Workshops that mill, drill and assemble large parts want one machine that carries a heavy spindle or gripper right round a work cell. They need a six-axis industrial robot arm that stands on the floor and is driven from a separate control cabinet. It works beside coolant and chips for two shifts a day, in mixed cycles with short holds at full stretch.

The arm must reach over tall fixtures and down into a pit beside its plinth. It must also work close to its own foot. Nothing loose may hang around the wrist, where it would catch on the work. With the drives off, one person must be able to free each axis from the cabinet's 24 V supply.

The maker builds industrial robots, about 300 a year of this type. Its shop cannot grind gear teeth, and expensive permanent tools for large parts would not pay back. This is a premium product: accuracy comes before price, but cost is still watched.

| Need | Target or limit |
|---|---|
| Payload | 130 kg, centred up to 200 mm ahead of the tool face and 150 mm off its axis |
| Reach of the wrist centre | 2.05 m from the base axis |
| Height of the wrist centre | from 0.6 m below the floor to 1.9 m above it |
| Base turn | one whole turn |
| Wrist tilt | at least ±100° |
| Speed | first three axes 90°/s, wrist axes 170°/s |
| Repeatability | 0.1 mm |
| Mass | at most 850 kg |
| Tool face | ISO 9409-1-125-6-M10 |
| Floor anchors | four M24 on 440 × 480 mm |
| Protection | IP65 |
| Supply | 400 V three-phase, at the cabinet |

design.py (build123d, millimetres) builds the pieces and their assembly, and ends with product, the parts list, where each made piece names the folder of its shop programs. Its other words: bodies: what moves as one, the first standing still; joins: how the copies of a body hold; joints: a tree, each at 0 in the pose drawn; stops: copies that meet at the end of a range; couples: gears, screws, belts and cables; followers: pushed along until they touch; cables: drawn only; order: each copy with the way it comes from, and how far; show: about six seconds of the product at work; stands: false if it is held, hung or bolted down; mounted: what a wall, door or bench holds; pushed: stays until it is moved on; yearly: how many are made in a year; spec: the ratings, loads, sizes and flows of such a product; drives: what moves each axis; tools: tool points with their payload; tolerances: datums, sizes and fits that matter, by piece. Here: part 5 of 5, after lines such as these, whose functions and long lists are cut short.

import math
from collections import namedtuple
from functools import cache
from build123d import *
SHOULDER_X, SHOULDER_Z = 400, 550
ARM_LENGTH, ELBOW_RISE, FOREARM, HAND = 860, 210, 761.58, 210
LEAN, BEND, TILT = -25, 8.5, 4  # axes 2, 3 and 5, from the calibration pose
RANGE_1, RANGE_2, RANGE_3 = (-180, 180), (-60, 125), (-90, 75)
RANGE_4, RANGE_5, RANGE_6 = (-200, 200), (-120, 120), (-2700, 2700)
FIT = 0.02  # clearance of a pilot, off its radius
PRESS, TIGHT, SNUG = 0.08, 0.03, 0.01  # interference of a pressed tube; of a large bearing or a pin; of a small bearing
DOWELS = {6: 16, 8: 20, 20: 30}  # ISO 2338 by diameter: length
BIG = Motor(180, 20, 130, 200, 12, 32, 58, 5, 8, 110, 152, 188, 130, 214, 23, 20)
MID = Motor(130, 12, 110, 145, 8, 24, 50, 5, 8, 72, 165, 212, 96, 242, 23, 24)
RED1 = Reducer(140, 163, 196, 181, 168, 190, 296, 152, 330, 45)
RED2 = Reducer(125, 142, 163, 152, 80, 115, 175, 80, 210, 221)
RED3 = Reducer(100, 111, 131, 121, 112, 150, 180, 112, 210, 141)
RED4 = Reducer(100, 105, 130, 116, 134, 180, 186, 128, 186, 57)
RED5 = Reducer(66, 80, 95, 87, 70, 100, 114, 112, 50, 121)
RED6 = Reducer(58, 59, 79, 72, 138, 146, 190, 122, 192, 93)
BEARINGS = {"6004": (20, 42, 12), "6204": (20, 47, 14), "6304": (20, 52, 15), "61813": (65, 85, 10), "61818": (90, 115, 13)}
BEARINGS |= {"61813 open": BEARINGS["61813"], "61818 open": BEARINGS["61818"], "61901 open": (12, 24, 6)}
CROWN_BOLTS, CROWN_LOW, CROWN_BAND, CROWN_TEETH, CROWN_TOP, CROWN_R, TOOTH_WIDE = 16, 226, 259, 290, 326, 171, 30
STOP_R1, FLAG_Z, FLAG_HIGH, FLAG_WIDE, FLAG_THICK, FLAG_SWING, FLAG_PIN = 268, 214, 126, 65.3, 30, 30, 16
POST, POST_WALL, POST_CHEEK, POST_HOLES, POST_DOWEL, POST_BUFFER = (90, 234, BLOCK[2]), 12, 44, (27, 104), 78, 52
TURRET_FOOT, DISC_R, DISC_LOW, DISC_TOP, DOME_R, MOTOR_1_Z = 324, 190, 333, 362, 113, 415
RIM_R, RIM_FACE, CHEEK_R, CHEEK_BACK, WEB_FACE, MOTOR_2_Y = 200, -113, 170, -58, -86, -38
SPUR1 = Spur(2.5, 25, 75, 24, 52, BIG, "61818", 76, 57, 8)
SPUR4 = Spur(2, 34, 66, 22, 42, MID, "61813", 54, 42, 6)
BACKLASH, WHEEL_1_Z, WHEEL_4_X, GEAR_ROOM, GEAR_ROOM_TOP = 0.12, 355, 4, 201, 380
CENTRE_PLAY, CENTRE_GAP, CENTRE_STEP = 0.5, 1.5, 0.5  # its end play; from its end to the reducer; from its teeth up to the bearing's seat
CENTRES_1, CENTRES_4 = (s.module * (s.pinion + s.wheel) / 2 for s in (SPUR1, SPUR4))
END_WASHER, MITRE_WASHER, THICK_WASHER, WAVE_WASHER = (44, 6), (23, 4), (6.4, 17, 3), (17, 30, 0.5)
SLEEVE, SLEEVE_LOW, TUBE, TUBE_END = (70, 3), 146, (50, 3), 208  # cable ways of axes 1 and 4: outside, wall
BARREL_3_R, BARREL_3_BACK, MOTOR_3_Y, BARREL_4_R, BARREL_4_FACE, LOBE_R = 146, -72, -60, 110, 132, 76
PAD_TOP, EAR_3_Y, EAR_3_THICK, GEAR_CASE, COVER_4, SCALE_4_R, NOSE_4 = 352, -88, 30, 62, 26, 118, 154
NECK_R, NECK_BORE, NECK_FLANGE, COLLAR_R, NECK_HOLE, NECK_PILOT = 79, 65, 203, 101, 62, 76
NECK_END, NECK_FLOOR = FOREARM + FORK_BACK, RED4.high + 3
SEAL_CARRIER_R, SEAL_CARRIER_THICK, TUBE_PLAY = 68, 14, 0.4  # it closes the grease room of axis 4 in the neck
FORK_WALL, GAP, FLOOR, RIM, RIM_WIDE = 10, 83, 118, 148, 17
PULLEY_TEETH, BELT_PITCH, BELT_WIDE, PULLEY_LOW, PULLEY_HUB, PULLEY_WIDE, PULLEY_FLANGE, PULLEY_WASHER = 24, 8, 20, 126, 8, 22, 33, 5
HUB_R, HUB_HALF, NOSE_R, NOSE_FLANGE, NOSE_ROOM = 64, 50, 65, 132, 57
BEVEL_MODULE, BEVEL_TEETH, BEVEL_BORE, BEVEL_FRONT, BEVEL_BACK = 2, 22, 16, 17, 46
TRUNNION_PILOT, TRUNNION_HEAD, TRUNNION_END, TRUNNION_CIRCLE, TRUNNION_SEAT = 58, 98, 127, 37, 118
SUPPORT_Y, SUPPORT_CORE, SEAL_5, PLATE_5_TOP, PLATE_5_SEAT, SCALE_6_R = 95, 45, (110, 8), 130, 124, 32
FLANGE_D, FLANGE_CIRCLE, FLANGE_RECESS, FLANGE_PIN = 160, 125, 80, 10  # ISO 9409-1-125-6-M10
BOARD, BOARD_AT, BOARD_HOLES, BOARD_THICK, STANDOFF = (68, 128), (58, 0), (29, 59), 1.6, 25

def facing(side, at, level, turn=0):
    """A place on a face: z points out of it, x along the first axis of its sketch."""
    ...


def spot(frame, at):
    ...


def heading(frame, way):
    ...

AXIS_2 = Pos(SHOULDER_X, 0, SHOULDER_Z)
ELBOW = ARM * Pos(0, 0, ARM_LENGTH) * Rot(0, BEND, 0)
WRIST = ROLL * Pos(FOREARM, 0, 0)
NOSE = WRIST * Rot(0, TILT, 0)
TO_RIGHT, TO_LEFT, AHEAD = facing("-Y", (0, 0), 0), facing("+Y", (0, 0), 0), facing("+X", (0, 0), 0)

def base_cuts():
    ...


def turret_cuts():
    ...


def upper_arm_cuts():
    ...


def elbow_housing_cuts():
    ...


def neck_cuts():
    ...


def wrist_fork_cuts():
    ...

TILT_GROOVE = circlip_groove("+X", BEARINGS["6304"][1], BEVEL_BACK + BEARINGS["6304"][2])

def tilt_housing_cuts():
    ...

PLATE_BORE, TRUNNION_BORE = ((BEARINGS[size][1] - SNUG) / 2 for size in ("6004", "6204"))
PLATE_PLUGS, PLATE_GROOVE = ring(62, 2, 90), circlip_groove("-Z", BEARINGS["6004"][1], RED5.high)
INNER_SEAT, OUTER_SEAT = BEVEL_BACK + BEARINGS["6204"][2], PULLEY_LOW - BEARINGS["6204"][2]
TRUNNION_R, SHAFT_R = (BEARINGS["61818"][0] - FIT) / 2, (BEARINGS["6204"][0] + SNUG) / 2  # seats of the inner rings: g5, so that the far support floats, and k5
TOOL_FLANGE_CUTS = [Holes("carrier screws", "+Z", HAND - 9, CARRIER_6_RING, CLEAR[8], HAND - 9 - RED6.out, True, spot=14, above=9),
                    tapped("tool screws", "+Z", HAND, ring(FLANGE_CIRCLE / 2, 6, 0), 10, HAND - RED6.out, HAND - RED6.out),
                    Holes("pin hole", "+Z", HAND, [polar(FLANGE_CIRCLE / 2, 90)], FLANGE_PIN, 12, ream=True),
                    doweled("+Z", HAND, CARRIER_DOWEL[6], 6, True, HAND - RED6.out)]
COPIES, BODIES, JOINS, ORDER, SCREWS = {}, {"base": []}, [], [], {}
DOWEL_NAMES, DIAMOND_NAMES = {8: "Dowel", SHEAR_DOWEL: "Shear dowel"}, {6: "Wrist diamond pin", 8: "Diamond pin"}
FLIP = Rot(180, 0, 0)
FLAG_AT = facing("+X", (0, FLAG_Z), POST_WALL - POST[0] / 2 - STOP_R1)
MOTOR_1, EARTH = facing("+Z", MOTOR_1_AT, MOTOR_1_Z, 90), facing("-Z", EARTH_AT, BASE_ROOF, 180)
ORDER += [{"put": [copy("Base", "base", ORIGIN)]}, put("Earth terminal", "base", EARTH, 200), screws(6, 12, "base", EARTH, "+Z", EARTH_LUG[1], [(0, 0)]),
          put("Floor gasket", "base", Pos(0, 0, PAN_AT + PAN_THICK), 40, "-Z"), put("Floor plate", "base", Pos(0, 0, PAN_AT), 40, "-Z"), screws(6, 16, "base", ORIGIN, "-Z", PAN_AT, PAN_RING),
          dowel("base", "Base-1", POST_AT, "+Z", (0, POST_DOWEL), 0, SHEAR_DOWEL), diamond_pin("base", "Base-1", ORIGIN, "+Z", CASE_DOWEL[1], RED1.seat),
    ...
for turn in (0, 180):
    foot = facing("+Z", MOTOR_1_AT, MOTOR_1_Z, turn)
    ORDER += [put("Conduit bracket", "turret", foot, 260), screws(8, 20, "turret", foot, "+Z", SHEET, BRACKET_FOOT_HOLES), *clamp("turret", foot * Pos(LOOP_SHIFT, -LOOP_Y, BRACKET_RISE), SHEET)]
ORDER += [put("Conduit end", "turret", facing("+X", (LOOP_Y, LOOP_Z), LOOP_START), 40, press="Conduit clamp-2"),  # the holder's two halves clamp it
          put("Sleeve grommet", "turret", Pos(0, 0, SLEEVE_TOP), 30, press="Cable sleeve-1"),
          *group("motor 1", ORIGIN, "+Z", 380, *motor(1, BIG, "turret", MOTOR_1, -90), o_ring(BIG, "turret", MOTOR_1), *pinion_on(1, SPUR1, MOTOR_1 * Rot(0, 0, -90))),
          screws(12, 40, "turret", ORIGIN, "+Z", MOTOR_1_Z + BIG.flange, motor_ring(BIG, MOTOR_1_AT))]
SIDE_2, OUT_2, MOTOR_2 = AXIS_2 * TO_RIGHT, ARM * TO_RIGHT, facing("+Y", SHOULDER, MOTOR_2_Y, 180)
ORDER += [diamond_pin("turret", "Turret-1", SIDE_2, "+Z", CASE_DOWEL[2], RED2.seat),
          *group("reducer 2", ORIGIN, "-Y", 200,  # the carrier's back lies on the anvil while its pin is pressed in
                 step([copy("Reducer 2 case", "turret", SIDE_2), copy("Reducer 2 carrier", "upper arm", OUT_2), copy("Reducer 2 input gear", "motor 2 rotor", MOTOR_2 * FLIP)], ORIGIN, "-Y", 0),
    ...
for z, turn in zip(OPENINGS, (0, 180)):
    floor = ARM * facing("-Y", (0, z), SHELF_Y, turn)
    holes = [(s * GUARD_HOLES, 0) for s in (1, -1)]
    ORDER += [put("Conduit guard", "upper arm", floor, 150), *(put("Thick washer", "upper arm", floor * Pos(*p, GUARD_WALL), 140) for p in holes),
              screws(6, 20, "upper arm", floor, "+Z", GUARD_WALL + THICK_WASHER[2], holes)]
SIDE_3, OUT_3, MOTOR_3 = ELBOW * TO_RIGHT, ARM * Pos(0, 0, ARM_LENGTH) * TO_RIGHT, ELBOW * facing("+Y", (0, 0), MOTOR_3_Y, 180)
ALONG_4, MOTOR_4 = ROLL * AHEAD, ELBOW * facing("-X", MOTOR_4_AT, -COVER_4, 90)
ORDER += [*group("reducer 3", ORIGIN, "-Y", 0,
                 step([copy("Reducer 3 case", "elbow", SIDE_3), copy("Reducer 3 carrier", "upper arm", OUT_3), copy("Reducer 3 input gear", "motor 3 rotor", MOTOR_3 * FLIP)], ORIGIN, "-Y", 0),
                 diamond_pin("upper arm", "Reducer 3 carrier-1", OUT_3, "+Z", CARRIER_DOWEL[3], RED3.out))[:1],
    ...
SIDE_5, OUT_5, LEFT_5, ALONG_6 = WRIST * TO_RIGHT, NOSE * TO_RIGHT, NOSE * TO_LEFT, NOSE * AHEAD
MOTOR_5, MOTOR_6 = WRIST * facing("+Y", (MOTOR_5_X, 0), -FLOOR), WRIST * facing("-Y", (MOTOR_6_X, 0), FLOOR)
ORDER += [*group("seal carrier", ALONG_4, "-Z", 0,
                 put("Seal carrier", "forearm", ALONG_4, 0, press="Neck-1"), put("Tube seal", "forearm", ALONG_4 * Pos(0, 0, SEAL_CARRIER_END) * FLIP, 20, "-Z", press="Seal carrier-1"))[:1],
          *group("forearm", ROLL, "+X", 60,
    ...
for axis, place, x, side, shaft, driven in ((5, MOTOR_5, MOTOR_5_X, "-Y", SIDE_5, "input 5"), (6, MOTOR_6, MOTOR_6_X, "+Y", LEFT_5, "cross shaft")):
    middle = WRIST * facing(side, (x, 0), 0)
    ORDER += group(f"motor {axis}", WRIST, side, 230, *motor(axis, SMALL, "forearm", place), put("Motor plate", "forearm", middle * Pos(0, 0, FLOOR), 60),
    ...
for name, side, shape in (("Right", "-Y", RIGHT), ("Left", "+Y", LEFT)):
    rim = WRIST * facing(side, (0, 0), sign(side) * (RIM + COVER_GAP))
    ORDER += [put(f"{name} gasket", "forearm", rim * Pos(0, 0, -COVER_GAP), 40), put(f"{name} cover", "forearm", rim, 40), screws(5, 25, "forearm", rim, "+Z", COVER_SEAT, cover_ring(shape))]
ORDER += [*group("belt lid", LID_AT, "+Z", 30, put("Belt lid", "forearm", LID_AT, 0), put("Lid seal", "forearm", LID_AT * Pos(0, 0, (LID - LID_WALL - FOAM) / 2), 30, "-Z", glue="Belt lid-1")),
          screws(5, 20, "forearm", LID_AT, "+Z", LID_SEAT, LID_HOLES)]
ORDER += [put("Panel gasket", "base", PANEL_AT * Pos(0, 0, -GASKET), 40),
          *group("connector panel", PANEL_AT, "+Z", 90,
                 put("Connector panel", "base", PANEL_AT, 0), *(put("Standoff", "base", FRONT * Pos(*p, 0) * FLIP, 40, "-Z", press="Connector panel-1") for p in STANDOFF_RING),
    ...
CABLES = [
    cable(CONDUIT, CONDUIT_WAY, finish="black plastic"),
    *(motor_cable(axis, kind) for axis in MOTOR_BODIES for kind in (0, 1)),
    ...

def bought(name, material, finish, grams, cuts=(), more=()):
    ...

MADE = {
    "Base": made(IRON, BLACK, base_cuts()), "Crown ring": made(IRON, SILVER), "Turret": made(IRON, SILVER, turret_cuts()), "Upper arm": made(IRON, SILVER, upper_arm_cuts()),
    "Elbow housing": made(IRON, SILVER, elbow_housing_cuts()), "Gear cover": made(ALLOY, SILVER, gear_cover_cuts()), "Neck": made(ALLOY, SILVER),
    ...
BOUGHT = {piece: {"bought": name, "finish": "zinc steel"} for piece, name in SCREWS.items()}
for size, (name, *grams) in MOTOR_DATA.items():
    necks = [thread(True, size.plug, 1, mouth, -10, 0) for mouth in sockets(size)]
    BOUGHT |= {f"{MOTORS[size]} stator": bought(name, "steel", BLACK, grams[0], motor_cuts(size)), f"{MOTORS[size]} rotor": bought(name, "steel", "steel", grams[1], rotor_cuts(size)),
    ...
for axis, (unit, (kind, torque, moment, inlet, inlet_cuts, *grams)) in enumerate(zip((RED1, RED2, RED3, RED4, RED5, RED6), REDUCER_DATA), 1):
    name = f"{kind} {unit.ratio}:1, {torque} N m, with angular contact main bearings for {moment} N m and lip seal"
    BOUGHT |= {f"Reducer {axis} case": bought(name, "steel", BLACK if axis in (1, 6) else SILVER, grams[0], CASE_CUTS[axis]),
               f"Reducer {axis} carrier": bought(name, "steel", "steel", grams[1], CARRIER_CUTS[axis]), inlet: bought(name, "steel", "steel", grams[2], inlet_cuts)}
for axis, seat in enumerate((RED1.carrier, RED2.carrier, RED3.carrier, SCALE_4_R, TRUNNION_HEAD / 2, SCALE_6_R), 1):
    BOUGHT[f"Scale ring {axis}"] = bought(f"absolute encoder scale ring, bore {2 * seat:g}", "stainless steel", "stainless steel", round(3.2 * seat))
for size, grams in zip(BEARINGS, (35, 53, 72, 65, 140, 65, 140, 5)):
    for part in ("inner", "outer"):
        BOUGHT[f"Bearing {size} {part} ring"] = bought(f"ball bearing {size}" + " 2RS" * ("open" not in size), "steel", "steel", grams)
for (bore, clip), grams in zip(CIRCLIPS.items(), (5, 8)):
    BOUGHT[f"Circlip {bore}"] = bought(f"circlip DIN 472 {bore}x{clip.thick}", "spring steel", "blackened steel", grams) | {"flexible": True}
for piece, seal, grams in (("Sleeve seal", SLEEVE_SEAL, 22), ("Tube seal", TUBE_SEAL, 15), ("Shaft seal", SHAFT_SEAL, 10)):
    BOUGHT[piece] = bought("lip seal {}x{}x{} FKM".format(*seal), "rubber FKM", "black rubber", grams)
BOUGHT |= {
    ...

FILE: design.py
    "Button nut": {"bought": "ISO4035 M10x0.75"}, "Standoff": {"bought": f"STANDOFF M4x{STANDOFF}"}, "Nut M8": {"bought": "ISO4032 M8"}, "Grease plug": {"bought": "ISO4026 M10x10"},
    "Wave washer": bought("wave spring washer {}x{}x{}, free height 1.3".format(*WAVE_WASHER), "spring steel", "steel", 2), "Flag pin": {"bought": f"ISO2338 {FLAG_PIN}x{POST[0]}"},
    **{name: {"bought": f"ISO2338 {size}x{DOWELS[size]}"} for size, name in DOWEL_NAMES.items()},
    **{name: bought(f"hardened diamond locating pin {size}x{DOWELS[size]}", "steel", "steel", round(size ** 3 / 75)) for size, name in DIAMOND_NAMES.items()}}


def hinge(name, on, moves, place, travel=None, drawn=0, **more):
    return {"name": name, "type": "hinge", "on": on, "moves": moves, "at": spot(place, (0, 0, 0)), "axis": heading(place, (0, 0, 1)),
            **({"range": [end - drawn for end in travel]} if travel else {}), **more}


def drive(axis, by, rated, peak, speed, **more):
    return {"joint": f"axis {axis}", "by": [f"{by[0]} motor {part}-{by[1]}" for part in ("stator", "rotor")], "rated": rated, "peak": peak, "speed": speed, "brake": True, **more}


def geared(follows, axis, ratio, inlet, outlet="carrier"):
    return {"follows": follows, "drive": f"axis {axis}", "ratio": ratio, "between": [f"{inlet}-1", f"Reducer {axis} {outlet}-1"], "unit": True}


def held(face, *bores, in_line=(), placed=(), position=0.05, pilots=(), shoulders=(), cuts=()):
    """A point on the face that a piece seats on, and points on the bores that centre its reducers, motors or tool.
    in_line: bearing seats on the first bore's axis; placed: bores that set a gear mesh or a seal; pilots: shafts; shoulders: faces that set an end play; cuts: with the holes of its diamond pins."""
    features = [{"at": list(at), "size": "H7", "ra": 1.6} for at in bores] + [{"at": list(at), "size": "JS7", "position": position, "ra": 1.6} for at in in_line]
    features += [{"at": list(at), "size": "H7", "position": position, "ra": 1.6} for at in placed] + [{"at": list(at), "size": "js6", "ra": 0.8} for at in pilots]
    features += [{"at": list(at), "place": 0.05} for at in shoulders]
    features += [{"at": spot(cut.frame * facing(cut.side, *cut.points, cut.level), (0, 0, -4)), "position": 0.1} for cut in cuts if cut.name == "dowel hole" and round(cut.d) in DIAMOND_NAMES]
    return {"general": "ISO 2768-mK", "datums": [list(face), list((*bores, *pilots)[0])], "features": features}


product = {
    "name": "Six-axis industrial robot arm, 130 kg, 2.05 m",
    "yearly": 300,
    "pieces": {**{name: {"folder": name.lower().replace(" ", "_"), **piece} for name, piece in MADE.items()}, **BOUGHT},
    "bodies": BODIES,
    # Faces that close a grease room, and the grease plugs, are set with liquid sealant, which is not drawn
    "joins": JOINS,
    "joints": [
        hinge("axis 1", "base", "turret", Pos(0, 0, RED1.high), RANGE_1),
        hinge("axis 2", "turret", "upper arm", AXIS_2 * facing("+Y", (0, 0), -RED2.high), RANGE_2, LEAN),
        hinge("axis 3", "upper arm", "elbow", ELBOW * facing("+Y", (0, 0), -RED3.high), RANGE_3, BEND),
        hinge("axis 4", "elbow", "forearm", ALONG_4 * Pos(0, 0, NOSE_4), RANGE_4),
        hinge("axis 5", "forearm", "tilt", WRIST * TO_LEFT, RANGE_5, TILT),
        hinge("axis 6", "tilt", "flange", ALONG_6 * Pos(0, 0, RED6.high), RANGE_6),
        hinge("centre gear 1", "turret", "centre gear 1", Pos(0, 0, WHEEL_1_Z)), hinge("motor 1", "turret", "motor 1 rotor", MOTOR_1),
        hinge("motor 2", "turret", "motor 2 rotor", MOTOR_2), hinge("motor 3", "elbow", "motor 3 rotor", MOTOR_3),
        hinge("centre gear 4", "elbow", "centre gear 4", ALONG_4), hinge("motor 4", "elbow", "motor 4 rotor", MOTOR_4 * FLIP),
        hinge("input 5", "forearm", "input 5", WRIST * facing("+Y", (0, 0), -FLOOR)), hinge("motor 5", "forearm", "motor 5 rotor", MOTOR_5),
        hinge("input 6", "tilt", "input 6", ALONG_6 * Pos(0, 0, BEVEL_BACK)), hinge("cross shaft", "tilt", "cross shaft", LEFT_5 * Pos(0, 0, GAP)),
        hinge("motor 6", "forearm", "motor 6 rotor", MOTOR_6 * FLIP),
        hinge("stop flag", "base", "flag", FLAG_AT * Pos(0, 0, FLAG_WIDE / 2), (-FLAG_SWING, FLAG_SWING), holds_by=["Wave washer-1", "Stop flag-1"])],

    # The ranges of the axes are the controller's; the buffers of axes 1 to 3 lie a little beyond them.
    "stops": [{"joint": "stop flag", "at": s * FLAG_SWING, "between": ["Stop flag-1", buffer]} for s, buffer in ((-1, "Buffer-1"), (1, "Buffer-2"))],
    "followers": [{"joint": "stop flag", "between": ["Stop flag-1", "Stop dog-1"], "pushed": True}],
    "couples": [
        geared("centre gear 1", 1, RED1.ratio, "Centre gear 1"),
        {"follows": "motor 1", "drive": "centre gear 1", "ratio": -SPUR1.wheel / SPUR1.pinion, "between": ["Pinion 1-1", "Centre wheel 1-1"]},
        geared("motor 2", 2, RED2.ratio, "Reducer 2 input gear"), geared("motor 3", 3, -RED3.ratio, "Reducer 3 input gear"),
        geared("centre gear 4", 4, -RED4.ratio, "Centre gear 4", "case"),
        {"follows": "motor 4", "drive": "centre gear 4", "ratio": -SPUR4.wheel / SPUR4.pinion, "between": ["Pinion 4-1", "Centre wheel 4-1"]},
        geared("input 5", 5, RED5.ratio, "Reducer 5 input shaft"),
        {"follows": "motor 5", "drive": "input 5", "between": ["Pulley-1", "Pulley-2"], "belt": "Belt 5-1"},
        geared("input 6", 6, RED6.ratio, "Reducer 6 input shaft"),
        {"follows": "cross shaft", "drive": "input 6", "ratio": -1, "between": ["Mitre gear-2", "Mitre gear-1"]},
        # Belt 6 crosses axis 5, so motor 6 also turns one degree for each degree of tilt; only its drive's "with" says so
        {"follows": "motor 6", "drive": "cross shaft", "between": ["Pulley-3", "Pulley-4"], "belt": "Belt 6-1"}],
    # Rated: the reducer's torque, or motor times ratio less 15 to 18 % of losses if that is lower.
    "drives": [drive(1, ("Large", 1), 3200, 7000, 155), drive(2, ("Large", 2), 4900, 12000, 105), drive(3, ("Large", 3), 2450, 6100, 150),
               drive(4, ("Roll", 1), 800, 2000, 200), drive(5, ("Wrist", 1), 645, 1600, 190), drive(6, ("Wrist", 2), 410, 1000, 230, **{"with": "axis 5"})],
    "tools": [{"on": "Tool flange-1", "at": spot(NOSE, (HAND, 0, 0)), "payload_kg": 130}],
    # Rails, all from the cabinet through the two connectors of the base:
    #   motor phases, 400 V from six inverters on a 600 V link: axes 1 to 3 20 A (50 peak, 4 x 2.5 mm2), axis 4 7 A (18 peak, 4 x 1 mm2), axes 5 and 6 5 A (13 peak, 4 x 0.75 mm2)
    #   brakes, 24 V from each inverter's brake output, on a pair in that motor's power cable: 0.9 A on axes 1 to 3, 0.7 A on axis 4, 0.5 A on axes 5 and 6
    #   encoders, 5 V 0.3 A an axis from each inverter's two encoder inputs: the signal cable serves the motor's encoder and winding sensor, and from its plug the read head
    #   brake release, 24 V 5 A to J1 of the board; its six buttons, sunk in a guard, feed the brake pairs through diodes and J2
    # The power connector has the phases of axes 1 to 3 on its 60 A poles, those of axes 4 to 6 on its 20 A poles, and all 24 V on its third group.
    # Each power cable earths its motor and so its link; a 6 mm2 wire earths the base. Fuses and breakers of the motors are in the cabinet.
    # The stop button is on the cabinet: it takes the inverters' torque off and drops the brakes.
    "cables": CABLES,
    # The harness has no step: it is laid before the grommets, the holders' upper halves, the wrist covers and the panel go on
    "order": ORDER,
    "show": [
        {"move": {"axis 1": -55, "axis 2": 35, "axis 3": -10, "axis 5": 55}, "seconds": 1.3},
        {"move": {"axis 2": 65, "axis 3": -2, "axis 5": 38, "axis 6": 90}, "seconds": 1},
        {"move": {"axis 1": 45, "axis 6": -90}, "seconds": 1.4},
        {"move": {"axis 2": 20, "axis 3": -30, "axis 4": 110, "axis 5": -70}, "seconds": 1.2},
        {"move": {"axis 1": 0, "axis 2": 0, "axis 3": 0, "axis 4": 0, "axis 5": 0, "axis 6": 0}, "seconds": 1.3}],
    "tolerances": {
        "Base": held((0, RED1.flange, RED1.seat), (RED1.spigot, 0, RED1.seat - 10), cuts=base_cuts()), "Crown ring": held((RED1.circle, 0, CROWN_LOW), (RED1.spigot, 0, CROWN_LOW + 15)),
        "Turret": held((0, -RED1.carrier + 3, RED1.out), (RED1.carrier, 0, RED1.out - 3), (SHOULDER_X + RED2.spigot, 10 - RED2.seat, SHOULDER_Z),
                       (-CENTRES_1, BIG.pilot / 2, MOTOR_1_Z - 3), (SHOULDER_X + BIG.pilot / 2, MOTOR_2_Y - 3, SHOULDER_Z),
                       placed=[((BEARINGS["61818"][1] + FIT) / 2, 0, GEAR_ROOM_TOP + 6)], position=0.08, cuts=turret_cuts(),
                       shoulders=[(BEARINGS["61818"][1] / 2 - 2, 0, GEAR_ROOM_TOP + BEARINGS["61818"][2] + CENTRE_PLAY)]),
        "Upper arm": held((50, -RED2.out, 0), (RED2.carrier, 2 - RED2.out, 0), (RED3.carrier, 2 - RED3.out, ARM_LENGTH), cuts=upper_arm_cuts()),
        "Elbow housing": held((0, -RED3.seat, RED3.circle), (RED3.spigot, 10 - RED3.seat, 0), (RED4.back + 2, RED4.carrier, ELBOW_RISE), (BIG.pilot / 2, MOTOR_3_Y - 3, 0), cuts=elbow_housing_cuts(),
                              shoulders=[(0, -80, ELBOW_RISE), (RED4.back, -70, ELBOW_RISE)]),
        "Wrist fork": held((RED5.circle, -RED5.seat, 0), (RED5.spigot, 10 - RED5.seat, 0), in_line=[((BEARINGS["61818"][1] - TIGHT) / 2, SUPPORT_Y + 6, 0)], position=0.08, cuts=wrist_fork_cuts()),
        "Tilt housing": held((RED6.seat, RED6.circle, 0), (RED6.seat - 4, RED6.spigot, 0), (0, HUB_HALF - 3, TRUNNION_PILOT / 2), (0, 3 - HUB_HALF, 30),
                             placed=[(BEVEL_BACK + 8, 0, (BEARINGS["6304"][1] + FIT) / 2)], cuts=tilt_housing_cuts(),
                             shoulders=[(BEVEL_BACK, 0, BEARINGS["6304"][1] / 2 - 1), (TILT_GROOVE.level - TILT_GROOVE.depth, 0, TILT_GROOVE.d / 2 - 0.5)]),
        "Gear cover": held((0, -70, ELBOW_RISE), (-5, (BEARINGS["61813"][1] + FIT) / 2, ELBOW_RISE), placed=[(3 - COVER_4, CENTRES_4, ELBOW_RISE + MID.pilot / 2), (6 - COVER_4, (TUBE[0] - 1) / 2, ELBOW_RISE)], position=0.08,
                           shoulders=[(-BEARINGS["61813"][2], BEARINGS["61813"][1] / 2 - 2, ELBOW_RISE)]),
        "Neck": held((0, RED4.circle, RED4.seat), (RED4.spigot, 0, RED4.seat + 4), placed=[(SEAL_CARRIER_R, 0, NECK_FLOOR + 7)], pilots=[(NECK_PILOT / 2 - FIT, 0, NECK_END + 2)], cuts=neck_cuts()),
        "Bearing plate": held((60, 0, RED5.high), (PLATE_BORE, 0, RED5.high + 6), pilots=[(RED5.flange - FIT, 0, PLATE_5_SEAT)],
                              shoulders=[(PLATE_BORE - 1, 0, PULLEY_LOW), (PLATE_GROOVE.d / 2 - 0.5, 0, PLATE_GROOVE.level)]),
        "Trunnion": held((0, -TRUNNION_CIRCLE + 6, HUB_HALF), (TRUNNION_BORE, 0, BEVEL_BACK + 7), placed=[(TRUNNION_BORE, 0, OUTER_SEAT + 7)], pilots=[(TRUNNION_R, 0, SUPPORT_Y + 6)],
                         shoulders=[(22, 0, INNER_SEAT + 0.1), (22.5, 0, OUTER_SEAT - 0.1)]),
        "Cross shaft": held((11, 0, INNER_SEAT), pilots=[(SHAFT_R, 0, BEVEL_BACK + 7), (SHAFT_R, 0, OUTER_SEAT + 7)], shoulders=[(11, 0, OUTER_SEAT)]),
        "Tool flange": held((0, -FLANGE_RECESS / 2, RED6.out), (0, FLANGE_RECESS / 2, HAND - 4), cuts=TOOL_FLANGE_CUTS)},
    "stands": False,
    "mounted": ["Base-1"],
    "spec": {"grams": 740000, "ip": 65, "volts": 400, "mates": [["Tool flange-1", "PCD 125"]]},
}
